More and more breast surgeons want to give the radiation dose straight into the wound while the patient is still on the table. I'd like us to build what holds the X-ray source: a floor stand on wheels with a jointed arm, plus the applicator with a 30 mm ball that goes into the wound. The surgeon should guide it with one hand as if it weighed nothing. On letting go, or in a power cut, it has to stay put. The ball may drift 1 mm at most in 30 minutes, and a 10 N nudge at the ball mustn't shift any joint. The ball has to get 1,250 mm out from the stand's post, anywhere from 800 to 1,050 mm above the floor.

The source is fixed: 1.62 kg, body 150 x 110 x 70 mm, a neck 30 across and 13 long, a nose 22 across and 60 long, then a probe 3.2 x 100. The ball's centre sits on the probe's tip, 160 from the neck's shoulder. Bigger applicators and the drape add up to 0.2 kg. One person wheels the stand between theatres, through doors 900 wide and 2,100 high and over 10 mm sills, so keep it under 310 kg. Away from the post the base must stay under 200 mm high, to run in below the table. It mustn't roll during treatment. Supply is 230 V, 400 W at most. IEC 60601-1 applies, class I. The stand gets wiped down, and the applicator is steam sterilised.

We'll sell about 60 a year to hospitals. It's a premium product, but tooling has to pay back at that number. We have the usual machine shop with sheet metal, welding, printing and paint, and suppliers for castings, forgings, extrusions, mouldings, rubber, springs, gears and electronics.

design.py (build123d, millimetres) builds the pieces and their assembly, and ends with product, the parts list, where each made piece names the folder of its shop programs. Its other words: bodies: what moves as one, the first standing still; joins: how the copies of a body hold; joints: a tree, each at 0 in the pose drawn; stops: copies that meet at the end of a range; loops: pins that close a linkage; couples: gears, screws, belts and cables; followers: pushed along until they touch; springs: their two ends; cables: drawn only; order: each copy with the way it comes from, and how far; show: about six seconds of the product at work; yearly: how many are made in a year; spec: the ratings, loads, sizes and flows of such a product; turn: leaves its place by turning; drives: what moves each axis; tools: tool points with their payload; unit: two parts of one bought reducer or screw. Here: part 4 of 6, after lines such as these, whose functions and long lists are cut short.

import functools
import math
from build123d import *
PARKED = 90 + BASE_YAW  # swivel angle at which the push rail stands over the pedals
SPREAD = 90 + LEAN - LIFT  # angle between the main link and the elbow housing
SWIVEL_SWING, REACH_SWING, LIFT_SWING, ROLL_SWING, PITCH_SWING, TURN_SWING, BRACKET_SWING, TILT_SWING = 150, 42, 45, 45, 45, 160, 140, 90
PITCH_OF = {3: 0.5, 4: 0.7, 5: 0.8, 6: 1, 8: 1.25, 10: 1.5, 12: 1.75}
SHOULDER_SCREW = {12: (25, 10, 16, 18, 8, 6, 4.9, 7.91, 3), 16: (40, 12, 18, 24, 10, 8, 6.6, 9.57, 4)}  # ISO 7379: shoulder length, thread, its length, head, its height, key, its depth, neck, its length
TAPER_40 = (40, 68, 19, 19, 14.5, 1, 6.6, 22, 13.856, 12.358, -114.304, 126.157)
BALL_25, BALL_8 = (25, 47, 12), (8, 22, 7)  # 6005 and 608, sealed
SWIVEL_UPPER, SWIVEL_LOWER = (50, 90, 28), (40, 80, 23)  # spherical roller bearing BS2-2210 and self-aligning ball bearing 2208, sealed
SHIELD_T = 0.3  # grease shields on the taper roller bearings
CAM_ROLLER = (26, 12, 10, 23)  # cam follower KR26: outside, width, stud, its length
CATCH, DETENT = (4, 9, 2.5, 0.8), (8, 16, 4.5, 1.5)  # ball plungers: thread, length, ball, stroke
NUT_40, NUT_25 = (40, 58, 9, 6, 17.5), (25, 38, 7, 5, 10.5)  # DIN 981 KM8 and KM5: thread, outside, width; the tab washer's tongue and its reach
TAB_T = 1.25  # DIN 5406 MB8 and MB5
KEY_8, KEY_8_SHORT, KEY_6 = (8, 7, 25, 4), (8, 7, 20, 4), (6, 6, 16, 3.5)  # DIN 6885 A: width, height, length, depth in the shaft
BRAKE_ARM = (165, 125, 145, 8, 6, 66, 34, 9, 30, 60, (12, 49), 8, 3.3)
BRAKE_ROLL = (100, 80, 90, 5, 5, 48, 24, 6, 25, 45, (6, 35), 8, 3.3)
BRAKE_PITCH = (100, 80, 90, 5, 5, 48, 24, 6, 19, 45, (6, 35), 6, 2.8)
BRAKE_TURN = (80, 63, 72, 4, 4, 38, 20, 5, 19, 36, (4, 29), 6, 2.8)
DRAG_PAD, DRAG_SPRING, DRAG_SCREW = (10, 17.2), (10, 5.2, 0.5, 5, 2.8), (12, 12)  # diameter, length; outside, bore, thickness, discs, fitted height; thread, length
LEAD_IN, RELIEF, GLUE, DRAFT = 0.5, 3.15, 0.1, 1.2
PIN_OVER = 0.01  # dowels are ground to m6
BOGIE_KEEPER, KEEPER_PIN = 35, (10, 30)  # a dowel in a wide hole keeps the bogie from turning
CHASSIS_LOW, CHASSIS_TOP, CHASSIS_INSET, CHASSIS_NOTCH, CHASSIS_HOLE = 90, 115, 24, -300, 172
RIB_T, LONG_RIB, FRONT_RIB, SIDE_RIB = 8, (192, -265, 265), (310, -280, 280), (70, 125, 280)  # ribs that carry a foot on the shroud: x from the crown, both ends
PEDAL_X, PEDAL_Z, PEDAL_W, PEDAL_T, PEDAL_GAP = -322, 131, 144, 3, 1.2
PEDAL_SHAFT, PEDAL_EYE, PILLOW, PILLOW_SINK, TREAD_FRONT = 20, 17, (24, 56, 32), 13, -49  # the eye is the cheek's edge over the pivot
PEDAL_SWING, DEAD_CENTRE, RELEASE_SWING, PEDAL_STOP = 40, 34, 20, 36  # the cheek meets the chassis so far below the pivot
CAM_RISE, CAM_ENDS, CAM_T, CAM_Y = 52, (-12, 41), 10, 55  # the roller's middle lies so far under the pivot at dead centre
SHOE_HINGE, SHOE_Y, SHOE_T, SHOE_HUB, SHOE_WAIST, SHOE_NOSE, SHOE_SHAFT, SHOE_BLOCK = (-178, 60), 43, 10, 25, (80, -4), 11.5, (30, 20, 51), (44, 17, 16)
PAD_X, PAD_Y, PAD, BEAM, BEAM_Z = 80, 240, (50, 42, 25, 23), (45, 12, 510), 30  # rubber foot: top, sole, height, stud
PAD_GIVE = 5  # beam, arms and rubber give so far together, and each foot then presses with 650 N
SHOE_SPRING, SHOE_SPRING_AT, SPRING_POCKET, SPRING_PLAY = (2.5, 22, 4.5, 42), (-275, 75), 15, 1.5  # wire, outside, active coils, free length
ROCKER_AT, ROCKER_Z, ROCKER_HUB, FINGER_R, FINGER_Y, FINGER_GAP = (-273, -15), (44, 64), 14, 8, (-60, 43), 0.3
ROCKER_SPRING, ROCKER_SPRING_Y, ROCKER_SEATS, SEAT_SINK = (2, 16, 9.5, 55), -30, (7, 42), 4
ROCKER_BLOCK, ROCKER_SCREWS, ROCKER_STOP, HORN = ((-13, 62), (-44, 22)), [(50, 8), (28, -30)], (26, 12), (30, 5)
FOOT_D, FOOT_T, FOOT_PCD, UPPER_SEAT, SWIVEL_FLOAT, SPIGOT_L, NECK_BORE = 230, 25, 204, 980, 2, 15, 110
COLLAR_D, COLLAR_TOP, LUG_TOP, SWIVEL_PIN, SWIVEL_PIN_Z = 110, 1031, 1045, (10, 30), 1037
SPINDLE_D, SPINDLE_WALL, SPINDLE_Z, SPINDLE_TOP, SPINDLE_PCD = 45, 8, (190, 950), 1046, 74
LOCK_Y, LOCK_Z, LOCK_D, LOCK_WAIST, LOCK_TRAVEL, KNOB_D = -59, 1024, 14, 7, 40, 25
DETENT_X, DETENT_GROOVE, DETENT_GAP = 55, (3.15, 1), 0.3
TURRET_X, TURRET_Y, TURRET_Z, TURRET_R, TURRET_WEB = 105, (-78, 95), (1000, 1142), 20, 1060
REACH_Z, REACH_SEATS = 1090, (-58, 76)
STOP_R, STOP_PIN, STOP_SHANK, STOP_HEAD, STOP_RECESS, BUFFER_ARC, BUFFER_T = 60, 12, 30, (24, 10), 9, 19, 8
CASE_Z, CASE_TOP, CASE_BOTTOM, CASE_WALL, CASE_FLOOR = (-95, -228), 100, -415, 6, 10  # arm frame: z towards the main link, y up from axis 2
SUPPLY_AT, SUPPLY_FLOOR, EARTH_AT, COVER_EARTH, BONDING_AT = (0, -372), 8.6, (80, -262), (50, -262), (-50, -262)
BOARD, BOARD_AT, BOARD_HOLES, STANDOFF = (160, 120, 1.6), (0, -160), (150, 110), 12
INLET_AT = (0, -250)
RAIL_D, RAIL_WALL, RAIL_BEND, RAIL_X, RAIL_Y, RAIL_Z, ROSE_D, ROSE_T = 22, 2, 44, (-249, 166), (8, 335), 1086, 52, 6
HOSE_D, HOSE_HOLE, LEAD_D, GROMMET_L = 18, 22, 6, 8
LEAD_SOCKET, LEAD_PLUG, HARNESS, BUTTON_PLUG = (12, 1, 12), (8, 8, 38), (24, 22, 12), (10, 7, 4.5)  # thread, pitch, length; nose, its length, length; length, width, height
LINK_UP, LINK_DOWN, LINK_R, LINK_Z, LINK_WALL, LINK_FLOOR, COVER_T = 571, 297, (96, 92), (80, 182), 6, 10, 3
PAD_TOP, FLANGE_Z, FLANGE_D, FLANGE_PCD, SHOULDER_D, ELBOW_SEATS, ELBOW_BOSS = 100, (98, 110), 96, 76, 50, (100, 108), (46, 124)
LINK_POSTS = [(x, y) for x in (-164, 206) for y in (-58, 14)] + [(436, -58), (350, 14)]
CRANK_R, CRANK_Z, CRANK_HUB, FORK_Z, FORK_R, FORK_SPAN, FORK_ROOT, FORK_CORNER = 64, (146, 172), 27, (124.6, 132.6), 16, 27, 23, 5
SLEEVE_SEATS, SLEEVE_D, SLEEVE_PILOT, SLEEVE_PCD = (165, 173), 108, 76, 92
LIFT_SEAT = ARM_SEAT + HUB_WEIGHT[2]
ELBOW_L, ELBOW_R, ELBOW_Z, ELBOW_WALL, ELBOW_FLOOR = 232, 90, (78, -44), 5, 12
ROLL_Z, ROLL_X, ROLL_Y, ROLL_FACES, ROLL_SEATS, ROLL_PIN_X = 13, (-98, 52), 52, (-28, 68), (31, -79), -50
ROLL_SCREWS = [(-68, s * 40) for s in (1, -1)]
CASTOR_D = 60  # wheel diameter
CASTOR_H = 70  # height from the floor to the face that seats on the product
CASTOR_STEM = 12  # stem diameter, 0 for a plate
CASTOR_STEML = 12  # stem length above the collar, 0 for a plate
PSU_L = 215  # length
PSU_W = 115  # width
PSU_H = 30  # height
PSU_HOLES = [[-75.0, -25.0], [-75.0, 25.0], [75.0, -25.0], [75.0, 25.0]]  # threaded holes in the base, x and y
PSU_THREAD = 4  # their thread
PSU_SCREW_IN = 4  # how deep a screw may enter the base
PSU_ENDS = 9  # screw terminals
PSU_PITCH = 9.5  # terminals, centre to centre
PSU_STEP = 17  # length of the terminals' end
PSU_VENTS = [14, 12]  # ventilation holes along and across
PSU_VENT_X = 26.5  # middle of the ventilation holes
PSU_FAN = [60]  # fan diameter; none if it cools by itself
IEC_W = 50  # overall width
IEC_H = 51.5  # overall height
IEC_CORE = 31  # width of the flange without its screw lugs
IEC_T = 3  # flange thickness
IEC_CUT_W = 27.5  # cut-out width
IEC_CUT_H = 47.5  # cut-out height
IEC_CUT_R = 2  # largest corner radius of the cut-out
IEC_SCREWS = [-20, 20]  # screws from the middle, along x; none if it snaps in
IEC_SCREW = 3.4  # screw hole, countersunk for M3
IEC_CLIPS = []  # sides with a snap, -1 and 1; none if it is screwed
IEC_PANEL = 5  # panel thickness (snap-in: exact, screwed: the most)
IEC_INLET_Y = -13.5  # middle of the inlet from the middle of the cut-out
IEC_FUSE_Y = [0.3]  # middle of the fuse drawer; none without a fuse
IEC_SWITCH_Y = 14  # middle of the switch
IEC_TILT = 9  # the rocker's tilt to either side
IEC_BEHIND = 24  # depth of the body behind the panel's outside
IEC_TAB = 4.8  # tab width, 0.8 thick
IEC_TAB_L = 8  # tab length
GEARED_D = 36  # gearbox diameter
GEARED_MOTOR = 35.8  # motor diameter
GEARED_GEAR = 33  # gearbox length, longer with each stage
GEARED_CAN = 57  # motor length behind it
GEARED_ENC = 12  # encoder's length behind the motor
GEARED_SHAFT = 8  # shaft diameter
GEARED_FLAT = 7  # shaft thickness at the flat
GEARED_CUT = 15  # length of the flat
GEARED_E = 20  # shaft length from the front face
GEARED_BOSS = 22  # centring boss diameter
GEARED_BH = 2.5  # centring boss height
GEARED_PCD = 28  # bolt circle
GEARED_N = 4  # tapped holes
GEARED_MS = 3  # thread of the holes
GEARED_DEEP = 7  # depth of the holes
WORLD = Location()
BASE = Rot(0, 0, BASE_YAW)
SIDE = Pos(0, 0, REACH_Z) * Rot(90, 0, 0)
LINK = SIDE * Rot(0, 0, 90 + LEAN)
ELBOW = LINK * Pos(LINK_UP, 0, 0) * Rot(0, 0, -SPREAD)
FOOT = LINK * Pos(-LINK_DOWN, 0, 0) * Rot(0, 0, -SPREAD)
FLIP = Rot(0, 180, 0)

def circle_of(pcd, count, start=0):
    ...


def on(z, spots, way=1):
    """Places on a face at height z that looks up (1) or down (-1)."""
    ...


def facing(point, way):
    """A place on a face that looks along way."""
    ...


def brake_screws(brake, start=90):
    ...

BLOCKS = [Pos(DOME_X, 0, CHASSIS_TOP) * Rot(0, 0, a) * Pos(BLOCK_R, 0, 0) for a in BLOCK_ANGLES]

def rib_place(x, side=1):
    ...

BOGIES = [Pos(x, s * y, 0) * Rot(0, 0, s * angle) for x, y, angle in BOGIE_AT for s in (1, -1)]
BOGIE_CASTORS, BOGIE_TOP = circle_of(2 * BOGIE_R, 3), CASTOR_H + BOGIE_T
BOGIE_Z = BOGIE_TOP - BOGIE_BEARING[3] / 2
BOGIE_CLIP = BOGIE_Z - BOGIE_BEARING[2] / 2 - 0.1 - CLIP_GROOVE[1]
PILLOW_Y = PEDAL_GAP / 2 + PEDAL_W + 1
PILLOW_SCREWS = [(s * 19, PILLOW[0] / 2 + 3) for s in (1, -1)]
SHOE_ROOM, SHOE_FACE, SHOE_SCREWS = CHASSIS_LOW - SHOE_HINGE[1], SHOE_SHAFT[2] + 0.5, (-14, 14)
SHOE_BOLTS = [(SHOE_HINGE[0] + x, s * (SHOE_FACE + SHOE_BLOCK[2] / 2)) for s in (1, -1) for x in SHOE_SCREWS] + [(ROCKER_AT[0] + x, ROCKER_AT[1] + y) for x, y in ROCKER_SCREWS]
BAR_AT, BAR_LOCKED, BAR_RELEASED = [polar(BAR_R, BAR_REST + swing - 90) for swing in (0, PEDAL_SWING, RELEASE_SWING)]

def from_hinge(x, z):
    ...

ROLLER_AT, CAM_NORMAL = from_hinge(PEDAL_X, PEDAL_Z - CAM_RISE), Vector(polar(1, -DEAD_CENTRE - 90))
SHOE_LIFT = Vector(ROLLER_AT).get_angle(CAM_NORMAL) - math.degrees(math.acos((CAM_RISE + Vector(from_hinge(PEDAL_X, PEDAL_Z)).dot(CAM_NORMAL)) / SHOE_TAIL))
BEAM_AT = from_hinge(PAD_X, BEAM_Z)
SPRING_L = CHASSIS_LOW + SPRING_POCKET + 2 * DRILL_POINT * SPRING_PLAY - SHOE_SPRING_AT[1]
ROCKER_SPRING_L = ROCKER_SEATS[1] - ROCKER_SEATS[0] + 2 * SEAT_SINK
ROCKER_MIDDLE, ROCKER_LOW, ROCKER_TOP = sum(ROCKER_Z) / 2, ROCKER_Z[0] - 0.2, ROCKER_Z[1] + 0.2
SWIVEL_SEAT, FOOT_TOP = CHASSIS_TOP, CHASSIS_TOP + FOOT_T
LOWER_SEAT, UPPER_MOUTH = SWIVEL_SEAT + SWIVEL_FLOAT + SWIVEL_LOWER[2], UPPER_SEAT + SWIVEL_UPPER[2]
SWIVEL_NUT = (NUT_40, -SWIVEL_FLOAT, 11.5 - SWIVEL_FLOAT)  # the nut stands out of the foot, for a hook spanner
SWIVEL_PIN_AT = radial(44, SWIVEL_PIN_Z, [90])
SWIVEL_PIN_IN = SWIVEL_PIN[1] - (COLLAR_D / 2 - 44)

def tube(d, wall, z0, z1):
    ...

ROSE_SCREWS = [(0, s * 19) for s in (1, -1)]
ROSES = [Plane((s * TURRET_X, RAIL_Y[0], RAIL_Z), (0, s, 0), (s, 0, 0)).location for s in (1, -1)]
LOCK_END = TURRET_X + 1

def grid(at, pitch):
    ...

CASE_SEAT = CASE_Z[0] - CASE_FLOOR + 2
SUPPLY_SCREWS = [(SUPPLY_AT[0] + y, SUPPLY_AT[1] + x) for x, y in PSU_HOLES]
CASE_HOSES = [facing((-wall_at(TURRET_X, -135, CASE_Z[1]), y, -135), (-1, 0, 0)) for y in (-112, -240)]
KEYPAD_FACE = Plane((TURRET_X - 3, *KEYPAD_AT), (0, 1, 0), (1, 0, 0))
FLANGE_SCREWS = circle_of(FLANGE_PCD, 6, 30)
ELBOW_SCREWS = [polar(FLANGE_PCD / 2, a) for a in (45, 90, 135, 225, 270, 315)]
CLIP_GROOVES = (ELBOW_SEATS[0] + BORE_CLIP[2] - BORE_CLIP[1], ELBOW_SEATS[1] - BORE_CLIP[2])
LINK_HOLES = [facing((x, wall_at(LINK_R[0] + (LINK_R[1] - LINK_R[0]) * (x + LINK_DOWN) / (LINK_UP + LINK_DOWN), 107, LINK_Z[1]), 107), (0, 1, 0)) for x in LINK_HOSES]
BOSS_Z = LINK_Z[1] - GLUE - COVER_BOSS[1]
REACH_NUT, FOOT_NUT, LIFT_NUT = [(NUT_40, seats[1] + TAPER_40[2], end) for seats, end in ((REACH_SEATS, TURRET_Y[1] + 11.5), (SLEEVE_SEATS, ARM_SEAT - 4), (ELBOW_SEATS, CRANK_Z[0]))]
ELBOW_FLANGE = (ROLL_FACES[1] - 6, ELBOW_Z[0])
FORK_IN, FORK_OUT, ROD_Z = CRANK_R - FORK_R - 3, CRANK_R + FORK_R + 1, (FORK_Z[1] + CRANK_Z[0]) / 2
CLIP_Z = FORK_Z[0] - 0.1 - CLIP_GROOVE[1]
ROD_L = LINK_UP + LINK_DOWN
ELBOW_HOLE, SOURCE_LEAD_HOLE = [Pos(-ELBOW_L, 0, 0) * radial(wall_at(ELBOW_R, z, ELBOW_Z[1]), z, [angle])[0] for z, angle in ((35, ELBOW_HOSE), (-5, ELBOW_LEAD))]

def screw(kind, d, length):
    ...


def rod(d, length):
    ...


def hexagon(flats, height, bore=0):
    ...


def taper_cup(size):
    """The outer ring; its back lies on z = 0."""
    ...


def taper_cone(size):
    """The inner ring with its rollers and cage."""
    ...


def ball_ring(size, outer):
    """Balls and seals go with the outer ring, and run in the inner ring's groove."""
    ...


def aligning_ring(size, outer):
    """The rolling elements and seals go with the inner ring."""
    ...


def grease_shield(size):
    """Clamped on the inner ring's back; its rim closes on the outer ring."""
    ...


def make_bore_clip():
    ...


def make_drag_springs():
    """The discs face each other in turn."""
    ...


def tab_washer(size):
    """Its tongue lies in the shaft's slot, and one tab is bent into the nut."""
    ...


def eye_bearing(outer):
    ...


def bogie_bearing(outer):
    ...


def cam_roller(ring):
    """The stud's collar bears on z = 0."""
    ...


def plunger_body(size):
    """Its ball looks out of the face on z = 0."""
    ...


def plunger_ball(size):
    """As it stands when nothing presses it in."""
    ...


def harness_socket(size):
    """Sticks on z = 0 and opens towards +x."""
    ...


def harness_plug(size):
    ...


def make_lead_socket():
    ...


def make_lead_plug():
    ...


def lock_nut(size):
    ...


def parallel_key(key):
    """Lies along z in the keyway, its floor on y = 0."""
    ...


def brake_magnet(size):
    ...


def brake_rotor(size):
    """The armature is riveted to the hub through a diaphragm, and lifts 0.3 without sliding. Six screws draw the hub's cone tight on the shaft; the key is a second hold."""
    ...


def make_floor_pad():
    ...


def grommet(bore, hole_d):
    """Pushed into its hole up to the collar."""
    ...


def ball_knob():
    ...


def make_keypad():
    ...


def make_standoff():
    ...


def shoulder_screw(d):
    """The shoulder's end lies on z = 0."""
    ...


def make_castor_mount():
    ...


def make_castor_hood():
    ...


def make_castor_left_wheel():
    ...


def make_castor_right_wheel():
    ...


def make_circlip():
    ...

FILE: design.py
def make_psu_supply():
    edge = PSU_L / 2 - PSU_STEP  # the cover ends here, the terminals begin
    side = -PSU_W / 2 + 3 + PSU_ENDS * PSU_PITCH / 2  # middle of the terminals
    low = Align.CENTER, Align.CENTER, Align.MIN
    with BuildPart() as supply:
        with Locations((-PSU_STEP / 2, 0, 0)):
            Box(PSU_L - PSU_STEP, PSU_W, PSU_H, align=low)
        Box(PSU_L, PSU_W, 1.5, align=low)
        with Locations((edge + PSU_STEP / 2 - 1, side, 0)):
            Box(PSU_STEP - 2, PSU_ENDS * PSU_PITCH + 1.5, PSU_H - 13, align=low)
        with Locations(*[(edge + PSU_STEP / 2 - 1, side + (k - PSU_ENDS / 2) * PSU_PITCH, 0) for k in range(PSU_ENDS + 1)]):
            Box(PSU_STEP - 2, 1.5, PSU_H - 5, align=low)
        with Locations(*[(edge + PSU_STEP / 2, side + (k + 0.5 - PSU_ENDS / 2) * PSU_PITCH, PSU_H - 13) for k in range(PSU_ENDS)]):
            Cylinder(PSU_PITCH * 0.35, 2.5, align=low)  # terminal screws
        with Locations(*[(edge + PSU_STEP / 2, side + (k + 0.5 - PSU_ENDS / 2) * PSU_PITCH, PSU_H - 10.5) for k in range(PSU_ENDS)]):
            Box(PSU_PITCH * 0.6, 1, 1.6, mode=Mode.SUBTRACT)
        with Locations(Location((edge, PSU_W / 2 - 5, PSU_H / 2), (0, 90, 0))):
            Cylinder(2.5, 4, align=low)  # trims the output voltage
        with Locations((PSU_VENT_X, 0, PSU_H)):
            with GridLocations(8, 8, *PSU_VENTS):
                Cylinder(2.5, 2, mode=Mode.SUBTRACT)
        for fan in PSU_FAN:
            with BuildSketch(Plane.XY.offset(PSU_H)):
                with Locations((-PSU_L / 2 + fan / 2 + 8, 0)):
                    for r in (1, 0.78, 0.56):
                        Circle(r * fan / 2)
                        Circle(r * fan / 2 - 4, mode=Mode.SUBTRACT)
                    Rectangle(fan, 3, mode=Mode.SUBTRACT)
                    Rectangle(3, fan, mode=Mode.SUBTRACT)
            extrude(amount=-1, mode=Mode.SUBTRACT)
        with Locations(*[(x, y, 0) for x, y in PSU_HOLES]):
            Cylinder(PSU_THREAD / 2, PSU_SCREW_IN, align=low, mode=Mode.SUBTRACT)
    return supply.part


def make_psu_terminal_cover():
    edge = PSU_L / 2 - PSU_STEP
    with BuildPart() as cover:
        with Locations((edge + 0.3, -PSU_W / 2 + 3 + PSU_ENDS * PSU_PITCH / 2, PSU_H - 0.5)):
            Box(PSU_STEP - 0.3, PSU_ENDS * PSU_PITCH + 1.5, 1.2, align=(Align.MIN, Align.CENTER, Align.MAX))
        with Locations((PSU_L / 2, -PSU_W / 2 + 3 + PSU_ENDS * PSU_PITCH / 2, PSU_H - 0.5)):
            Box(1.2, PSU_ENDS * PSU_PITCH + 1.5, 7, align=(Align.MAX, Align.CENTER, Align.MAX))
    return cover.part


def make_iec_inlet():
    floor = IEC_T - 16.5  # the pins stand on it
    with BuildPart() as inlet:
        with BuildSketch():
            RectangleRounded(IEC_CORE, IEC_H, 2)
            for x in IEC_SCREWS:
                with Locations((x, 0)):
                    Circle(IEC_W / 2 - abs(x))
            make_hull()
        extrude(amount=IEC_T)
        with BuildSketch():
            RectangleRounded(IEC_CUT_W - 0.4, IEC_CUT_H - 0.4, IEC_CUT_R + 0.3)
        extrude(amount=-IEC_BEHIND)
        with BuildSketch(Plane.XY.offset(IEC_T)):
            with Locations((0, IEC_INLET_Y)):
                Polygon((-12.3, -8.3), (12.3, -8.3), (12.3, 3.3), (7.3, 8.3), (-7.3, 8.3), (-12.3, 3.3), align=None)
        extrude(amount=-16.5, mode=Mode.SUBTRACT)
        with Locations((-7, IEC_INLET_Y - 2, floor - 0.5), (7, IEC_INLET_Y - 2, floor - 0.5), (0, IEC_INLET_Y + 2, floor - 0.5)):
            Box(2, 4, 15.5, align=(Align.CENTER, Align.CENTER, Align.MIN))
        with Locations((-7, IEC_INLET_Y - 2, -IEC_BEHIND), (7, IEC_INLET_Y - 2, -IEC_BEHIND), (0, IEC_INLET_Y + 2, -IEC_BEHIND), *[(x, IEC_SWITCH_Y + y, -IEC_BEHIND) for x in (-4, 4) for y in (-3.5, 3.5)]):
            Box(0.8, IEC_TAB, 2 * IEC_TAB_L)
        with Locations((0, IEC_SWITCH_Y, IEC_T)):
            Box(19.2, 13, 18, mode=Mode.SUBTRACT)  # the rocker's well
        for x in IEC_SCREWS:
            with Locations((x, 0, IEC_T)):
                CounterSinkHole(IEC_SCREW / 2, 3.2)
        for side in IEC_CLIPS:  # snaps that spring out behind the panel
            with BuildSketch(Plane.XZ):
                Polygon((side * (IEC_CUT_W / 2 - 0.5), -IEC_PANEL - 0.1), (side * (IEC_CUT_W / 2 + 1), -IEC_PANEL - 0.1), (side * (IEC_CUT_W / 2 - 0.5), -IEC_PANEL - 7), align=None)
            extrude(amount=4, both=True)
        for y in IEC_FUSE_Y:
            with BuildSketch(Plane.XY.offset(IEC_T)):
                with Locations((0, y)):
                    Rectangle(24, 8)
                    Rectangle(23, 7, mode=Mode.SUBTRACT)
                with Locations((0, y - 3)):
                    Rectangle(7, 2)  # notch to pull the drawer out
            extrude(amount=-1.5, mode=Mode.SUBTRACT)
    return inlet.part


def make_iec_rocker():
    with BuildPart() as rocker:
        with BuildSketch(Plane.XZ):
            Polygon((-8.8, 3.2), (0, 1.8), (8.8, 3.2), (8.2, -3), (-8.2, -3), align=None)
        extrude(amount=6.3, both=True)
    return rocker.part.moved(Location((0, IEC_SWITCH_Y, IEC_T - 1), (0, -IEC_TILT, 0)))


def make_geared_gearbox():
    with BuildPart() as box:
        with Locations((0, 0, -GEARED_GEAR / 2)):
            Cylinder(GEARED_D / 2, GEARED_GEAR)
        chamfer(box.edges(), 0.4)
        with BuildSketch(Plane.XY.offset(-GEARED_DEEP - 1), Plane.XY.offset(2 - GEARED_GEAR)):
            Circle(GEARED_D / 2)
            Circle(GEARED_D / 2 - 0.4, mode=Mode.SUBTRACT)
        extrude(amount=0.5, mode=Mode.SUBTRACT)  # joints of front cover, ring gear and motor flange
        with Locations((0, 0, GEARED_BH / 2)):
            Cylinder(GEARED_BOSS / 2, GEARED_BH)
        with PolarLocations(GEARED_PCD / 2, GEARED_N, 45):
            Cylinder(GEARED_MS / 2, 2 * GEARED_DEEP, mode=Mode.SUBTRACT)
        Cylinder(GEARED_SHAFT / 2 + 0.1, 2 * GEARED_DEEP, mode=Mode.SUBTRACT)
    return box.part


def make_geared_motor():
    end = -GEARED_GEAR - GEARED_CAN
    with BuildPart() as motor:
        with Locations((0, 0, end + GEARED_CAN / 2)):
            Cylinder(GEARED_MOTOR / 2, GEARED_CAN)
        fillet(motor.edges().group_by(Axis.Z)[0], GEARED_MOTOR * 0.03)
        with Locations((0, 0, end + GEARED_CAN * 0.45)):
            Cylinder(GEARED_MOTOR / 2 + 0.08, GEARED_CAN * 0.6)  # flux ring rolled round the can
        with Locations((0, 0, end - GEARED_ENC / 2)):
            Cylinder(GEARED_MOTOR * 0.45, GEARED_ENC)  # encoder and terminals under a cap, with the lead at its side
    return motor.part


def make_geared_shaft():
    with BuildPart() as shaft:
        with Locations((0, 0, (GEARED_E - GEARED_DEEP) / 2)):
            Cylinder(GEARED_SHAFT / 2, GEARED_E + GEARED_DEEP)
        chamfer(shaft.edges().group_by(Axis.Z)[-1], 0.4)
        with Locations((GEARED_FLAT, 0, GEARED_E - GEARED_CUT / 2)):
            Box(GEARED_SHAFT, GEARED_SHAFT, GEARED_CUT, mode=Mode.SUBTRACT)  # the flat
    return shaft.part

# ---- The pieces in their places ----
PIECES, SHAPES, PLACES, BODIES, JOINS = {}, {}, {}, {"base": []}, []
WHITE, PALE, GREY, DARK = "#f1f1f2 paint", "#d4d5d6 paint", "#b4b5b8 paint", "#363c42 paint"
ALU, CAST_ALU, SHEET_ALU, STEEL, WELD_STEEL, SHAFT_STEEL, PIN_STEEL, STAINLESS = "aluminium 6061-T6", "aluminium A356", "aluminium 5052-H32", "mild steel S235", "structural steel S355", "steel C45", "alloy steel 42CrMo4", "stainless steel 303"


def put(name, body, places):
    """Adds copies of a piece to a body, and gives their names."""
    names = []
    for place in places if isinstance(places, list) else [places]:
        PLACES.setdefault(name, []).append(place)
        names.append(f"{name}-{len(PLACES[name])}")
    BODIES.setdefault(body, []).extend(names)
    return names


def made(name, material, finish, body, places):
    folder = name.lower().replace(" ", "_")
    PIECES[name], SHAPES[name] = {"folder": folder, "material": material, "finish": finish}, globals()["make_" + folder]
    return put(name, body, places)


def bought(name, sold_as, shape, body, places, **sheet):
    PIECES[name], SHAPES[name] = {"bought": sold_as, **sheet}, shape
    return put(name, body, places)


def thread(male, d, start, end, pitch=None):
    start, end = [list(p) if isinstance(p, tuple) else [0, 0, p] for p in (start, end)]
    return {"male": male, "d": d, "pitch": pitch or PITCH_OF[d], "from": start, "to": end}


def join(how, ones, others):
    JOINS.extend([a, b, how] for a in ones for b in others)
    return ones


def within(frame, places):
    return [frame * place for place in places]


def at(frame, x=0, y=0, z=0):
    return [round(v, 3) for v in (frame * Pos(x, y, z)).position]


def way(frame, x=0, y=0, z=1):
    return [round(v, 6) for v in (frame * Pos(x, y, z)).position - frame.position]


def place_of(copy):
    name, _, number = copy.rpartition("-")
    return PLACES[name][int(number) - 1]


def step(copies, frame=None, towards=(0, 0, 1), travel=150):
    return [{"put": copies, "from": way(frame, *towards), "travel": travel} if frame else {"put": copies}]


def each(copies, towards=(0, 0, 1), travel=40):
    """Steps for copies that go in along their own axes; those that are parallel go in together."""
    ways = {}
    for copy in copies:
        ways.setdefault(tuple(v + 0.0 for v in way(place_of(copy), *towards)), []).append(copy)
    return [{"put": names, "from": list(along), "travel": travel} for along, names in ways.items()]


def group(name, steps, frame, towards=(0, 0, 1), travel=150):
    return [{"group": name, "steps": steps}] + step(["@" + name], frame, towards, travel)


def screws(kind, d, length, body, places, travel=None):
    name = {"ISO4762": "Cap screw", "ISO10642": "Countersunk screw", "ISO7380": "Button screw", "ISO4026": "Set screw"}[kind] + f" M{d}x{length}"
    return each(bought(name, f"{kind} M{d}x{length}", functools.partial(screw, kind, d, length), body, places), travel=travel or length + 4)


def dowels(d, length, body, places, into):
    return join("press", bought(f"Dowel {d}x{length}", f"hardened dowel pin {d} m6 x {length}, steel, ISO 8734", functools.partial(rod, d + PIN_OVER, length), body, places, material="hardened steel, 60 HRC", finish="ground steel"), into)


def shoulder_screws(d, body, under_head):
    length, size, stud, *_, neck = SHOULDER_SCREW[d]
    return bought(f"Shoulder screw {d}x{length}", f"shoulder screw {d} x {length}, M{size}, ISO 7379, 12.9", functools.partial(shoulder_screw, d), body, under_head * Pos(0, 0, -length), material="alloy steel 12.9", finish="blackened steel", threads=[thread(True, size, -neck, -stud)])


def grommets(body, places, wall):
    """Each is tight in its hole and grips its hose."""
    copies = bought("Hose grommet", f"push-in rubber grommet with collar, for a cable of {HOSE_D} in a hole of {HOSE_HOLE}", functools.partial(grommet, 0.95 * HOSE_D, HOSE_HOLE), body, places, material="rubber", finish="black rubber")
    return each(join("press", copies, wall), travel=12)


def harness(body, place, wall):
    """A plug and its socket, at which the wiring of a unit comes apart."""
    fixed = join("glue", bought("Harness socket", "keyed socket housing, 10 ways, 5 A, with self-adhesive mount", functools.partial(harness_socket, HARNESS), body, place, material="PA6", finish="white plastic", grams=7), wall)
    return each(fixed) + each(join("press", bought("Harness plug", "keyed plug housing, 10 ways, 5 A, latching", functools.partial(harness_plug, HARNESS), body, place, material="PA6", finish="white plastic", grams=4), fixed), (1, 0, 0), 12)


def button_plug(place, wall):
    """Ends a release button's leads, and passes through the button's tapped hole."""
    fixed = join("glue", bought("Button socket", "keyed socket housing, 4 ways, 2 A, with self-adhesive mount", functools.partial(harness_socket, BUTTON_PLUG), "drum", place, material="PA6", finish="white plastic", grams=0.4), wall)
    return each(fixed) + each(join("press", bought("Button plug", "keyed plug housing, 4 ways, 2 A, latching", functools.partial(harness_plug, BUTTON_PLUG), "drum", place, material="PA6", finish="white plastic", grams=0.3), fixed), (1, 0, 0), 6)


def circlip(body, place):
    return [{"put": bought("Circlip 15", "shaft circlip DIN 471 15 x 1, groove 14.3 x 1.1", make_circlip, body, place, material="spring steel", finish="blackened steel", grams=0.7, flexible=True), "in_place": "opened"}]


def buffers(body, frame, middle, swing, recess):
    """One at each end of a stop pin's way, the counter-clockwise one first."""
    return join("glue", made("Stop buffer", "rubber NBR", "black rubber", body, [frame * Rot(0, 0, middle + swing), frame * Rot(0, 0, middle - swing) * Rot(180, 0, 0)]), recess)


def drag(body, place, depth):
    """A drag brake in a hole whose mouth lies so far from the shaft; its screw is set to the drag, with threadlocker."""
    shoe = place * Pos(0, 0, -depth)
    springs = shoe * Pos(0, 0, DRAG_PAD[1])
    steps = each(made("Drag pad", "phenolic laminate", "brown plastic", body, shoe), travel=depth + 4)
    steps += each(bought("Drag springs", "stack of five disc springs DIN 2093 A 10, free height 3.75, pressed to 2.8, 330 N", make_drag_springs, body, springs, material="spring steel", finish="blackened steel", grams=1.1), travel=depth)
    return steps + screws("ISO4026", *DRAG_SCREW, body, springs * Pos(0, 0, DRAG_SPRING[4] + DRAG_SCREW[1]))


def lead_plug(body, place, socket_in):
    return each(join("press", bought("Lead plug", f"keyed push-pull plug, 12 ways, with collet and bend relief for a cable of {LEAD_D}", make_lead_plug, body, place, material="brass C360", finish="chrome", grams=16), socket_in), travel=12)


def lead_socket(body, place):
    d, pitch, length = LEAD_SOCKET
    return bought("Lead socket", f"keyed push-pull panel socket, 12 ways, M{d}x{pitch}", make_lead_socket, body, place, material="brass C360", finish="chrome", grams=10, threads=[thread(True, d, 0, -length, pitch)])


def plunger(name, size, newtons, grams, body, ball_body, place, pressed):
    """A ball plunger whose ball is pressed in so far; its z points at the work."""
    sold_as = f"ball plunger M{size[0]} x {size[1]}, slot, stainless steel, {newtons[0]} to {newtons[1]} N"
    return (bought(f"{name} plunger", sold_as, functools.partial(plunger_body, size), body, place, material=STAINLESS, finish="stainless steel", grams=grams[0], threads=[thread(True, size[0], -size[1], 0)])
            + bought(f"{name} ball", sold_as, functools.partial(plunger_ball, size), ball_body, place * Pos(0, 0, -pressed), material="stainless steel 420", finish="chrome", grams=grams[1]))


def rings(size, place, housing, shaft):
    """Outer and inner ring of one bearing; housing and shaft are their bodies."""
    code, kind, grams = {TAPER_40: ("32008", "taper roller", (89, 181)), BALL_25: ("6005", None, (55, 25)), BALL_8: ("608", None, (8, 4)),
                         SWIVEL_UPPER: ("BS2-2210", "sealed spherical roller", (310, 390)), SWIVEL_LOWER: ("2208", "sealed self-aligning ball", (195, 305))}[size]
    copies = []
    for outer, body, mass in zip((True, False), (housing, shaft), grams):
        name = f"Bearing {code} {'outer' if outer else 'inner'} ring"
        shape = functools.partial(taper_cup if outer else taper_cone, size) if size == TAPER_40 else functools.partial(aligning_ring if kind else ball_ring, size, outer)
        if kind:
            copies += bought(name, f"{kind} bearing {code}, {size[0]} x {size[1]} x {size[2]}", shape, body, place, material="bearing steel 100Cr6", finish="ground steel", grams=mass)
        else:
            copies += bought(name, f"BEARING {code}", shape, body, place, grams=mass)
    return copies


def shield(size, place, body):
    sold_as = "sheet steel sealing ring for taper roller bearing 32008, sealing on the outer ring"
    return bought("Grease shield 32008", sold_as, functools.partial(grease_shield, size), body, place, material="steel DC01", finish="zinc steel") if size == TAPER_40 else []


def near_bearing(size, place, housing, shaft, seat_on, travel):
    """Is pressed on its shaft by the inner ring, and slides into the housing with it."""
    pair = rings(size, place, housing, shaft)
    join("press", pair[1:], seat_on)
    return each(shield(size, place, shaft), (0, 0, -1), travel) + step(pair, place, (0, 0, -1), travel)


def far_bearing(size, place, housing, shaft, seat_in, travel):
    """Slides over its shaft; where a seat is named, it is pressed into that by the outer ring."""
    pair = rings(size, place, housing, shaft)
    join("press", pair[:1], seat_in)
    return step(pair, place, travel=travel) + each(shield(size, place, shaft), travel=travel)


def nut(size, back, _, body, frame, travel=70, shielded=True):
    """Is set to the bearings' drag torque, and locked by its tab washer."""
    number, place = size[0] // 5, frame * Pos(0, 0, back + SHIELD_T * shielded)
    washer = bought(f"Tab washer MB{number}", f"tab washer DIN 5406 MB{number}", functools.partial(tab_washer, size), body, place, material="steel DC01", finish="steel")
    names = bought(f"Lock nut KM{number}", f"slotted nut DIN 981 KM{number}, M{size[0]}x1.5", functools.partial(lock_nut, size), body, place * Pos(0, 0, TAB_T), material=SHAFT_STEEL, finish="blackened steel", grams=85 if size == NUT_40 else 28, threads=[thread(False, size[0], 0, size[2], 1.5)])
    return each(washer, travel=travel) + each(names, travel=travel)


def key_in(key, d, body, place, shaft):
    size = f"{key[0]}x{key[1]}x{key[2]}"
    names = bought(f"Key {size}", f"parallel key DIN 6885 A {size}", functools.partial(parallel_key, key), body, place * Pos(0, d / 2 - key[3], 0), material=SHAFT_STEEL, finish="steel")
    return each(join("press", names, shaft), (0, 1, 0), 6)


BRAKES = {BRAKE_ARM: ("Arm brake", 60, 50, (2450, 1450), 25), BRAKE_ROLL: ("Roll brake", 16, 25, (650, 450), 30),
          BRAKE_PITCH: ("Pitch brake", 12, 25, (650, 480), 16), BRAKE_TURN: ("Turn brake", 8, 20, (340, 240), 12)}  # N m, W, grams, screws' length
HOLDS = {}


def brake(axis, size, body, place, turning, hub_place, shaft, longer=0):
    """A brake with its screws; the cone in its hub is drawn up to a press fit on the shaft once the air gap is set."""
    name, torque, watts, grams, screw_length = BRAKES[size]
    sold_as = f"permanent-magnet power-off brake {torque} N m, 24 V {watts} W, free of backlash, clamping hub for shaft {size[8]}, flange {size[0]}"
    HOLDS[axis] = bought(f"{name} magnet", sold_as, functools.partial(brake_magnet, size), body, place, material=STEEL, finish="zinc steel", grams=grams[0])
    HOLDS[axis] += join("press", bought(f"{name} rotor", sold_as, functools.partial(brake_rotor, size), turning, hub_place, material=STEEL, finish="nitrided grey steel", grams=grams[1]), shaft)
    return step(HOLDS[axis], place, travel={"reach": 140, "lift": 90, "pitch": 65}.get(axis, size[10][1] + 10)) + screws("ISO4762", size[3], screw_length + longer, body, within(place, on(size[4], brake_screws(size))), size[10][1] + screw_length + longer)


# Base
chassis = made("Chassis", STEEL, DARK, "base", BASE)
BOGIE_PLACES = within(BASE, BOGIES)
CASTOR_PLACES = [(f"bogie {k}", frame * place) for k, frame in enumerate(BOGIE_PLACES, 1) for place in on(CASTOR_H, BOGIE_CASTORS)]
CASTOR = f"twin-wheel apparatus castor {CASTOR_D}, steel body, polyurethane treads, ball bearings, M{CASTOR_STEM} x {CASTOR_STEML}, 100 kg"
BOGIE_SOLD = "spherical plain bearing GE15 UK, steel on PTFE, 15 x 26 x 12, 80 kN"
bogie_pins = join("press", made("Bogie pin", PIN_STEEL, "ground steel", "base", BOGIE_PLACES), chassis)
bogie_steps = each(bogie_pins, (0, 0, -1)) + each(dowels(*KEEPER_PIN, "base", [frame * Pos(BOGIE_KEEPER, 0, CASTOR_H + 2) for frame in BOGIE_PLACES], chassis), (0, 0, -1))
for k, (frame, pin) in enumerate(zip(BOGIE_PLACES, bogie_pins), 1):
    bogie = made("Bogie", WELD_STEEL, "zinc steel", f"bogie {k}", frame)
    ring = join("press", bought("Bogie bearing ring", BOGIE_SOLD, functools.partial(bogie_bearing, True), f"bogie {k}", frame * Pos(0, 0, BOGIE_Z), material="bearing steel 100Cr6", finish="steel", grams=14), bogie)
    ball = join("press", bought("Bogie bearing ball", BOGIE_SOLD, functools.partial(bogie_bearing, False), "base", frame * Pos(0, 0, BOGIE_Z), material="bearing steel 100Cr6", finish="chrome", grams=13), [pin])
    bogie_steps += group(f"bogie {k}", step(bogie) + each(ring + ball, travel=20), BASE, (0, 0, -1), 30) + circlip("base", frame * Pos(0, 0, BOGIE_CLIP))
castors = [bought("Castor stem", CASTOR, make_castor_mount, bogie, place, material="zinc steel", finish="zinc steel", grams=50, threads=[thread(True, CASTOR_STEM, 0, CASTOR_STEML)])
           + bought("Castor hood", CASTOR, make_castor_hood, f"castor {k}", place, material="zinc steel", finish="black paint", grams=120)
           + bought("Castor left wheel", CASTOR, make_castor_left_wheel, f"left wheel {k}", place, material="polyurethane on PA6", finish="black plastic", grams=50)
           + bought("Castor right wheel", CASTOR, make_castor_right_wheel, f"right wheel {k}", place, material="polyurethane on PA6", finish="black plastic", grams=50) for k, (bogie, place) in enumerate(CASTOR_PLACES, 1)]
PEDAL_AXIS = BASE * Pos(PEDAL_X, 0, PEDAL_Z)
ACROSS = PEDAL_AXIS * Rot(-90, 0, 0)
pedal_shaft = made("Pedal shaft", SHAFT_STEEL, "steel", "base", ACROSS)
pedal_washers = bought("Pedal washer", "PTFE washer 20.2 x 30 x 1", functools.partial(tube, 30, 4.9, -0.5, 0.5), "base", [ACROSS * Pos(0, 0, s * (PILLOW_Y - 0.5)) for s in (0, 1, -1)], material="PTFE", finish="white plastic")
pedal_steps, pedal_screws, pedals, bars = step(pedal_shaft) + step(pedal_washers[:1], ACROSS, travel=180), [], {}, {}
for hand, s in (("left pedal", 1), ("right pedal", -1)):
    place = PEDAL_AXIS * Pos(0, s * (PEDAL_GAP + PEDAL_W) / 2, 0)
    pedals[hand] = made("Pedal", STEEL, "black paint", hand, place)
    tread = join("weld", made("Pedal tread", STEEL, "black paint", hand, place), pedals[hand])
    bars[hand] = join("weld", made("Pedal bar", WELD_STEEL, "black paint", hand, place * Pos(BAR_AT[0], 0, BAR_AT[1]) * Rot(90, 0, 0)), pedals[hand])
    bar_steps = step(bars[hand])
    if s > 0:
        cam = join("weld", made("Pedal cam", "wear steel 450 HB", "black paint", hand, PEDAL_AXIS * Pos(0, CAM_Y, 0) * Rot(90, 0, 0) * Rot(0, 0, -DEAD_CENTRE)), bars[hand])
        bar_steps += each(cam, (0, 1, 0), 20)
    block_place = PEDAL_AXIS * Rot(0, 0, 90 - 90 * s) * Pos(0, PILLOW_Y, 0)
    block = made("Pedal block", STEEL, "blackened steel", "base", block_place)
    pedal_steps += group(hand, step(pedals[hand]) + group(f"{hand} bar", bar_steps, BASE, (0, 0, -1), 50) + step(tread, BASE, (0, 0, -1), 20), ACROSS, (0, 0, s), 180) + step([pedal_washers[s]], ACROSS, (0, 0, s), 20) + step(block, ACROSS, (0, 0, s), 20)
    pedal_screws += screws("ISO4762", 6, 30, "base", within(block_place, on(CHASSIS_TOP - PEDAL_Z + PILLOW[2] - PILLOW_SINK, PILLOW_SCREWS)))
HINGE = BASE * Pos(SHOE_HINGE[0], 0, SHOE_HINGE[1]) * Rot(90, 0, 0)
SHOE = HINGE * Rot(0, 0, SHOE_LIFT)
ROLLER, BEAM_PLACE = SHOE * Pos(*ROLLER_AT, -SHOE_T / 2 - SHOE_Y) * FLIP, SHOE * Pos(BEAM_AT[0], BEAM_AT[1] + BEAM[1] / 2, 0)
PADS = [SHOE * facing((*from_hinge(PAD_X, PAD[2] - PAD_GIVE), s * PAD_Y), (0, 1, 0)) for s in (1, -1)]
SPRING_PLACE, ROCKER = BASE * Pos(SHOE_SPRING_AT[0], SHOE_Y, SHOE_SPRING_AT[1]), BASE * Pos(*ROCKER_AT, 0)
ROCKER_SPRING_PLACE = ROCKER * facing((ROCKER_SEATS[0] - SEAT_SINK, ROCKER_SPRING_Y, ROCKER_MIDDLE), (1, 0, 0))
ROLLER_SOLD = "cam follower KR26 PP, 26 x 12, stud M10x1, 6.2 kN"
lever_shaft = made("Lever shaft", WELD_STEEL, DARK, "floor lever", SHOE)
floor_arms = join("weld", made("Floor lever", WELD_STEEL, DARK, "floor lever", SHOE * Pos(0, 0, -SHOE_Y)) + made("Floor arm", WELD_STEEL, DARK, "floor lever", SHOE * Pos(0, 0, SHOE_Y)), lever_shaft)
beam = join("weld", made("Pad beam", WELD_STEEL, DARK, "floor lever", BEAM_PLACE), floor_arms)
roller_stud = bought("Cam roller stud", ROLLER_SOLD, functools.partial(cam_roller, False), "floor lever", ROLLER, material="bearing steel 100Cr6", finish="blackened steel", grams=30, threads=[thread(True, CAM_ROLLER[2], -11, -CAM_ROLLER[3], 1)])
roller = bought("Cam roller", ROLLER_SOLD, functools.partial(cam_roller, True), "cam roller", ROLLER, material="bearing steel 100Cr6", finish="ground steel", grams=30)
pads = bought("Floor pad", "rubber foot with stud 50 x 25, M8 x 23, 115 kg", make_floor_pad, "floor lever", PADS, material="rubber", finish="black rubber", grams=82, threads=[thread(True, 8, 0, PAD[3])])
pad_nuts = bought("Thin nut M8", "ISO4035 M8", functools.partial(hexagon, 13, 4, 8), "floor lever", [p * Pos(0, 0, BEAM_Z - PAD[2] + PAD_GIVE - 4) for p in PADS])  # each foot is set to the floor, and locked
lever_blocks = made("Lever block", STEEL, "blackened steel", "base", [HINGE * turn * Pos(0, 0, -SHOE_FACE) for turn in (WORLD, FLIP)])
lever_spring = made("Lever spring", "spring steel", "steel", "base", SPRING_PLACE)
lock_steps = step(lever_shaft) + step(floor_arms[:1], SHOE, (0, 0, -1), 50) + step(floor_arms[1:], SHOE, travel=50) + step(beam, SHOE, (1, 0, 0), 50) + each(roller_stud + roller)
lock_steps += each(bought("Washer M10", "ISO7089 M10", functools.partial(tube, 20, 4.75, 0, 2), "floor lever", ROLLER * Pos(0, 0, -SHOE_T) * FLIP))
lock_steps += each(bought("Thin nut M10x1", "ISO4035 M10x1", functools.partial(hexagon, 16, 5, 10), "floor lever", ROLLER * Pos(0, 0, -SHOE_T - 2) * FLIP))
lock_steps += group("left foot", step(pads[1:]) + each(pad_nuts[1:]), PADS[1], (0, 0, -1), 30) + group("right foot", step(pads[:1]) + each(pad_nuts[:1]), PADS[0], (0, 0, -1), 30) + each(lever_blocks, (0, 0, -1)) + each(lever_spring)
rocker, rocker_spring = made("Release rocker", WELD_STEEL, "zinc steel", "rocker", ROCKER), made("Rocker spring", "spring steel", "steel", "base", ROCKER_SPRING_PLACE)
rocker_block = made("Rocker block", STEEL, "blackened steel", "base", ROCKER)
rocker_stop = dowels(*KEEPER_PIN, "base", ROCKER * Pos(*ROCKER_STOP, ROCKER_Z[0] + 2), rocker_block)
rocker_steps = step(rocker_block) + each(rocker_stop, (0, 0, -1)) + each(rocker_spring, (0, 0, -1)) + step(rocker, ROCKER, (-1, 0, 0), 60) + each(shoulder_screws(12, "base", ROCKER * Pos(0, 0, ROCKER_LOW) * FLIP), travel=45)
SPRINGS = [{"copy": lever_spring[0], "from": ["floor lever", at(SPRING_PLACE)], "to": ["base", at(SPRING_PLACE, z=SPRING_L)]},
           {"copy": rocker_spring[0], "from": ["rocker", at(ROCKER_SPRING_PLACE)], "to": ["base", at(ROCKER_SPRING_PLACE, z=ROCKER_SPRING_L)]}]
BASE_PLUG = BASE * Plane((-112, 0, CHASSIS_LOW), (0, 1, 0), (0, 0, -1)).location
ORDER = step(chassis) + bogie_steps + [s for unit in castors for s in step(unit, BASE, (0, 0, -1), 30)] + harness("base", BASE_PLUG, chassis)
ORDER += group("floor lever", lock_steps, BASE, (0, 0, -1), 100) + group("rocker", rocker_steps, BASE, (0, 0, -1), 60) + screws("ISO4762", 8, 40, "base", within(BASE, on(CHASSIS_TOP, SHOE_BOLTS))) + group("pedals", pedal_steps, BASE, (-1, 0, 0)) + pedal_screws

# Column and axis 1
UNDER = Pos(0, 0, SWIVEL_SEAT) * Rot(180, 0, 0)
column_foot, column_tube = made("Column foot", WELD_STEEL, GREY, "base", BASE), made("Column tube", STEEL, GREY, "base", WORLD)
column_head = made("Column head", WELD_STEEL, GREY, "base", Rot(0, 0, PARKED))
join("weld", column_foot + column_head, column_tube)
spindle_tube = made("Spindle tube", WELD_STEEL, "steel", "turret", WORLD)
spindle_head, spindle_foot = made("Spindle head", WELD_STEEL, "steel", "turret", WORLD), made("Spindle foot", WELD_STEEL, "steel", "turret", UNDER)
join("weld", spindle_head + spindle_foot, spindle_tube)
swivel_pin = dowels(*SWIVEL_PIN, "turret", SWIVEL_PIN_AT[0] * Pos(0, 0, -SWIVEL_PIN_IN), spindle_head)
spindle_steps = step(spindle_tube) + step(spindle_head, WORLD) + step(spindle_foot, UNDER) + each(swivel_pin)
column_steps = step(column_foot) + step(column_tube, WORLD) + step(column_head, WORLD) + far_bearing(SWIVEL_UPPER, Pos(0, 0, UPPER_SEAT), "base", "turret", column_head, 80) + group("spindle", spindle_steps, WORLD, travel=1000)
column_steps += far_bearing(SWIVEL_LOWER, Pos(0, 0, LOWER_SEAT) * FLIP, "base", "turret", [], 80) + nut(*SWIVEL_NUT, "turret", UNDER, 60, shielded=False)
column_steps += key_in(KEY_8, 30, "turret", UNDER * Pos(0, 0, 26), spindle_foot) + brake("swivel", BRAKE_ARM, "base", BASE * Pos(0, 0, SWIVEL_SEAT) * FLIP, "turret", UNDER, spindle_foot)
ORDER += group("column", column_steps, WORLD) + screws("ISO4762", 12, 45, "base", within(BASE, on(FOOT_TOP, circle_of(FOOT_PCD, 8, 22.5))))

shroud = made("Shroud", "ABS", DARK, "base", BASE)
blocks = join("glue", made("Shroud block", "ABS", "grey plastic", "base", within(BASE, BLOCKS)), shroud)
ribs = made("Long rib", "ABS", "grey plastic", "base", [BASE * rib_place(s * LONG_RIB[0]) for s in (1, -1)]) + made("Front rib", "ABS", "grey plastic", "base", BASE * rib_place(FRONT_RIB[0]))
ribs += made("Side rib", "ABS", "grey plastic", "base", [BASE * rib_place(s * SIDE_RIB[0], side) for s in (1, -1) for side in (1, -1)])
insert = join("glue", made("Base insert", "ABS", "#c9cac6 paint", "base", BASE), shroud)
ORDER += group("shroud", step(shroud) + step(blocks + join("glue", ribs, shroud), BASE, (0, 0, -1)) + step(insert, BASE), BASE, travel=1050)
ORDER += screws("ISO4762", 6, 40, "base", [BASE * place * Pos(0, 0, CHASSIS_LOW - CHASSIS_TOP) * FLIP for place in BLOCKS])

# Turret
LOCK = Pos(0, LOCK_Y, LOCK_Z) * Rot(0, 90, 0)
turret = made("Turret", ALU, PALE, "turret", WORLD)
lock_rod = made("Lock rod", STAINLESS, "stainless steel", "lock rod", LOCK)
DETENT_PLACE = Pos(DETENT_X, LOCK_Y, LOCK_Z - LOCK_D / 2 - DETENT_GAP)
DETENT_DROP = (DETENT[2] - math.sqrt(DETENT[2] ** 2 - DETENT_GROOVE[0] ** 2)) / 2
detent = plunger("Detent", DETENT, (15, 30), (4.8, 0.4), "turret", "detent ball", DETENT_PLACE, DETENT[3] - DETENT_GAP - DETENT_DROP)
knobs = bought("Lock knob", f"ball knob DIN 319, {KNOB_D}, M6", ball_knob, "lock rod", [LOCK * Pos(0, 0, -LOCK_END) * FLIP, LOCK * Pos(0, 0, LOCK_END + LOCK_TRAVEL)], material="bakelite", finish="#8c1420 plastic", grams=11, threads=[thread(False, 6, 0, 14)])
REACH = LINK * Rot(180, 0, 0)
reach_shaft = made("Reach shaft", SHAFT_STEEL, "steel", "main link", REACH)
reach_buffers = buffers("turret", SIDE * Pos(0, 0, -TURRET_Y[0] - STOP_RECESS + BUFFER_T / 2), 270, REACH_SWING, turret)
ORDER += group("turret", step(turret) + step(reach_buffers, SIDE, travel=15) + step(lock_rod, LOCK, travel=260) + each(knobs) + each(detent, (0, 0, -1), 25), WORLD, travel=80)
ORDER += screws("ISO4762", 8, 30, "turret", on(TURRET_WEB, circle_of(SPINDLE_PCD, 6)))
rail = made("Push rail", "stainless steel 304", "chrome", "turret", WORLD)
roses = join("weld", made("Rail rose", "stainless steel 304", "chrome", "turret", ROSES), rail)
ORDER += group("rail", step(rail) + each(roses, (0, 0, -1), 15), WORLD, (0, 1, 0)) + screws("ISO10642", 5, 16, "turret", [rose * p for rose in ROSES for p in on(ROSE_T, ROSE_SCREWS)])

# Main link with the elbow housing and the parallelogram
link = made("Main link", CAST_ALU, WHITE, "main link", LINK)
reach_pin = join("press", made("Stop pin", PIN_STEEL, "steel", "main link", LINK * Pos(-STOP_R, 0, LINK_Z[0]) * FLIP), link)
lift_buffers = buffers("main link", LINK * Pos(LINK_UP, 0, LINK_Z[0] + STOP_RECESS - BUFFER_T / 2), 90, LIFT_SWING, link)
bore_clips = bought("Bore circlip 68", "bore circlip DIN 472 68 x 2.5, groove 71 x 2.65", make_bore_clip, "main link", [LINK * Pos(LINK_UP, 0, z) for z in (ELBOW_SEATS[0], CLIP_GROOVES[1])], material="spring steel", finish="blackened steel", grams=19, flexible=True)
AXLE_AT = LINK * Pos(-LINK_DOWN, 0, 0)
foot_axle = made("Foot axle", SHAFT_STEEL, "steel", "main link", AXLE_AT)
elbow, roll_block = made("Elbow housing", CAST_ALU, WHITE, "elbow", ELBOW), made("Roll block", ALU, "aluminium", "elbow", ELBOW)
elbow_shaft = made("Elbow shaft", SHAFT_STEEL, "steel", "elbow", ELBOW)
lift_pin = join("press", made("Stop pin", PIN_STEEL, "steel", "elbow", ELBOW * Pos(-STOP_R, 0, ELBOW_Z[0])), elbow)
SPINDLE = ELBOW * Plane((0, 0, ROLL_Z), (0, -1, 0), (-1, 0, 0)).location * Rot(0, 0, 180)
roll_spindle = made("Roll spindle", WELD_STEEL, GREY, "boom", SPINDLE)
ELBOW_PLUG = ELBOW * Plane((-250, 31, ELBOW_Z[0] - ELBOW_FLOOR), (0, 1, 0), (0, 0, -1)).location
elbow_socket = lead_socket("elbow", ELBOW * SOURCE_LEAD_HOLE)
elbow_steps = step(elbow) + grommets("elbow", ELBOW * ELBOW_HOLE, elbow) + each(elbow_socket) + harness("elbow", ELBOW_PLUG, elbow) + step(roll_block, ELBOW, (0, 0, -1))
elbow_steps += screws("ISO10642", 8, 25, "elbow", within(ELBOW, on(ELBOW_Z[0], ROLL_SCREWS))) + step(elbow_shaft, ELBOW, travel=30) + each(lift_pin)
elbow_steps += screws("ISO4762", 8, 20, "elbow", within(ELBOW, on(ELBOW_FLANGE[1] - 9, ELBOW_SCREWS))) + near_bearing(TAPER_40, ELBOW * Pos(0, 0, ELBOW_SEATS[0]) * FLIP, "main link", "elbow", elbow_shaft, 100)
TIE = ELBOW * Pos(-CRANK_R, 0, ROD_Z) * Rot(0, 0, SPREAD + 180)  # x runs down the tie rod
TIE_ENDS = [TIE, TIE * Pos(ROD_L, 0, 0)]
EYE_SOLD = "needle roller bearing NA4902 with inner ring, 15 x 28 x 13, 15.3 kN at rest, packed with grease"
tie_rod = made("Tie rod", WELD_STEEL, "zinc steel", "tie rod", TIE)
crank, sleeve = made("Elbow crank", SHAFT_STEEL, "blackened steel", "elbow", ELBOW), made("Foot sleeve", SHAFT_STEEL, "blackened steel", "weight arm", FOOT)
linkage_steps = step(tie_rod)
for end, body, fork, frame, side in zip(TIE_ENDS, ("elbow", "weight arm"), (crank, sleeve), (ELBOW, FOOT), (1, -1)):
    eye = join("press", bought("Eye bearing outer ring", EYE_SOLD, functools.partial(eye_bearing, True), "tie rod", end, material="bearing steel 100Cr6", finish="ground steel", grams=23), tie_rod)
    race = bought("Eye bearing inner ring", EYE_SOLD, functools.partial(eye_bearing, False), body, end, material="bearing steel 100Cr6", finish="ground steel", grams=13)
    pin = join("press", made("Crank pin", PIN_STEEL, "ground steel", body, frame * Pos(-CRANK_R, 0, 0)), fork + race)
    linkage_steps += each(eye + race, travel=20) + step(fork, frame, (0, side, 0), 60) + each(pin, travel=60) + circlip(body, frame * Pos(-CRANK_R, 0, CLIP_Z))
link_cover = made("Link cover", SHEET_ALU, WHITE, "main link", LINK)
bosses = join("glue", made("Cover boss", ALU, "aluminium", "main link", within(LINK, on(BOSS_Z, LINK_POSTS))), link_cover)
pillars = join("glue", made("Cover pillar", ALU, "aluminium", "main link", within(LINK, on(0, LINK_POSTS))), link)
cap = join("glue", made("Elbow cap", "ABS", WHITE, "main link", LINK * Pos(LINK_UP, 0, LINK_Z[1] + COVER_T + GLUE)), link_cover)
link_steps = step(link) + grommets("main link", within(LINK, LINK_HOLES), link) + each(reach_pin) + step(lift_buffers, LINK, (0, 0, -1), 15) + [{"put": bore_clips, "in_place": "opened"}]
link_steps += step(reach_shaft, LINK, travel=340) + step(foot_axle, LINK) + screws("ISO4762", 8, 30, "main link", [frame * p for frame in (LINK, AXLE_AT) for p in on(FLANGE_Z[1], FLANGE_SCREWS)])
link_steps += near_bearing(TAPER_40, REACH * Pos(0, 0, REACH_SEATS[0]) * FLIP, "turret", "main link", reach_shaft, 240) + near_bearing(TAPER_40, AXLE_AT * Pos(0, 0, SLEEVE_SEATS[0]) * FLIP, "weight arm", "main link", foot_axle, 120)
link_steps += group("elbow", elbow_steps, LINK, (0, 0, -1)) + far_bearing(TAPER_40, ELBOW * Pos(0, 0, ELBOW_SEATS[1]), "main link", "elbow", [], 80) + nut(*LIFT_NUT, "elbow", ELBOW) + group("linkage", linkage_steps, LINK, travel=160)
link_steps += far_bearing(TAPER_40, AXLE_AT * Pos(0, 0, SLEEVE_SEATS[1]), "weight arm", "main link", sleeve, 90) + nut(*FOOT_NUT, "main link", AXLE_AT) + key_in(KEY_8, 30, "main link", AXLE_AT * Pos(0, 0, LIFT_SEAT + 26), foot_axle)
link_steps += each(made("Crank washer", SHAFT_STEEL, "blackened steel", "elbow", ELBOW * Pos(0, 0, CRANK_Z[1])))
link_steps += screws("ISO10642", 6, 16, "elbow", ELBOW * Pos(0, 0, CRANK_Z[1] + 5))
link_steps += each(pillars, travel=110) + step(join("glue", made("Link foot cover", SHEET_ALU, WHITE, "main link", LINK), link), LINK, (-1, 0, 0), 110)
ORDER += group("main link", link_steps, LINK, travel=260) + far_bearing(TAPER_40, REACH * Pos(0, 0, REACH_SEATS[1]), "turret", "main link", turret, 100) + nut(*REACH_NUT, "main link", REACH)
ORDER += key_in(KEY_8, 30, "main link", REACH * Pos(0, 0, -CASE_SEAT + 26), reach_shaft)

# Electronics housing and hood
INSIDE = SIDE * Pos(0, 0, CASE_SEAT)
BOARD_PLACE = INSIDE * Pos(*BOARD_AT, -STANDOFF) * FLIP
SUPPLY_PLACE = SIDE * Pos(*SUPPLY_AT, CASE_Z[0] - SUPPLY_FLOOR) * FLIP * Rot(0, 0, 90)
EARTH_PLACE = INSIDE * Pos(*EARTH_AT, 0) * FLIP
INLET_PLACE = SIDE * Pos(*INLET_AT, CASE_Z[1] - COVER_T) * FLIP
case = made("Electronics housing", CAST_ALU, PALE, "turret", SIDE)
SUPPLY = "enclosed medical power supply 24 V 350 W, 14.6 A, 215 x 115 x 30, IEC 60601-1, 2 MOPP, earth leakage under 0.3 mA"
supply = bought("Power supply", SUPPLY, make_psu_supply, "turret", SUPPLY_PLACE, material="aluminium", finish="aluminium", grams=760, threads=[thread(False, PSU_THREAD, (x, y, 0), (x, y, PSU_SCREW_IN)) for x, y in PSU_HOLES])
supply += bought("Terminal cover", SUPPLY, make_psu_terminal_cover, "turret", SUPPLY_PLACE, material="PC", finish="clear", grams=2.6)
COVER_STUD = SIDE * Pos(*COVER_EARTH, CASE_Z[1])
earth_tags = bought("Earth tag", "crimp ring terminal M4, up to two wires of 1.5 mm2", functools.partial(tube, 10, 2.85, 0, 1), "turret", [EARTH_PLACE, EARTH_PLACE * Pos(0, 0, 1), COVER_STUD * Pos(0, 0, 0.5)], material="copper", finish="tin")
earth_washers = bought("Toothed lock washer M4", "toothed lock washer DIN 6797 A 4.3", functools.partial(tube, 8, 1.85, 0, 0.5), "turret", [EARTH_PLACE * Pos(0, 0, 2), COVER_STUD], material="spring steel", finish="zinc steel")
standoffs = bought("Standoff", f"hexagon standoff M3 x {STANDOFF}, male and female", make_standoff, "turret", within(INSIDE, on(0, grid(BOARD_AT, BOARD_HOLES), -1)), material="brass C360", finish="nickel", threads=[thread(True, 3, 0, -6), thread(False, 3, STANDOFF, STANDOFF - 7)])
keypad = join("glue", bought("Keypad", "self-adhesive membrane keypad, 10 keys", make_keypad, "turret", SIDE * KEYPAD_FACE.location, material="PET", finish="#22308a plastic", grams=30), case)
board = made("Brake board", "FR4", "green", "turret", BOARD_PLACE)
ORDER += group("electronics", step(case) + grommets("turret", within(SIDE, CASE_HOSES), case) + each(supply, travel=140) + screws("ISO10642", 4, 12, "turret", within(SIDE, on(CASE_Z[0], SUPPLY_SCREWS))) + each(earth_tags[:1], travel=140) + each(earth_tags[1:2], travel=140) + each(earth_washers[:1], travel=140)
               + screws("ISO4762", 4, 8, "turret", EARTH_PLACE * Pos(0, 0, 2.5), 140) + each(standoffs, travel=140) + each(board, travel=140)
               + screws("ISO7380", 3, 6, "turret", within(BOARD_PLACE, on(BOARD[2], grid((0, 0), BOARD_HOLES)))) + each(keypad), SIDE, (0, 0, -1), 70)
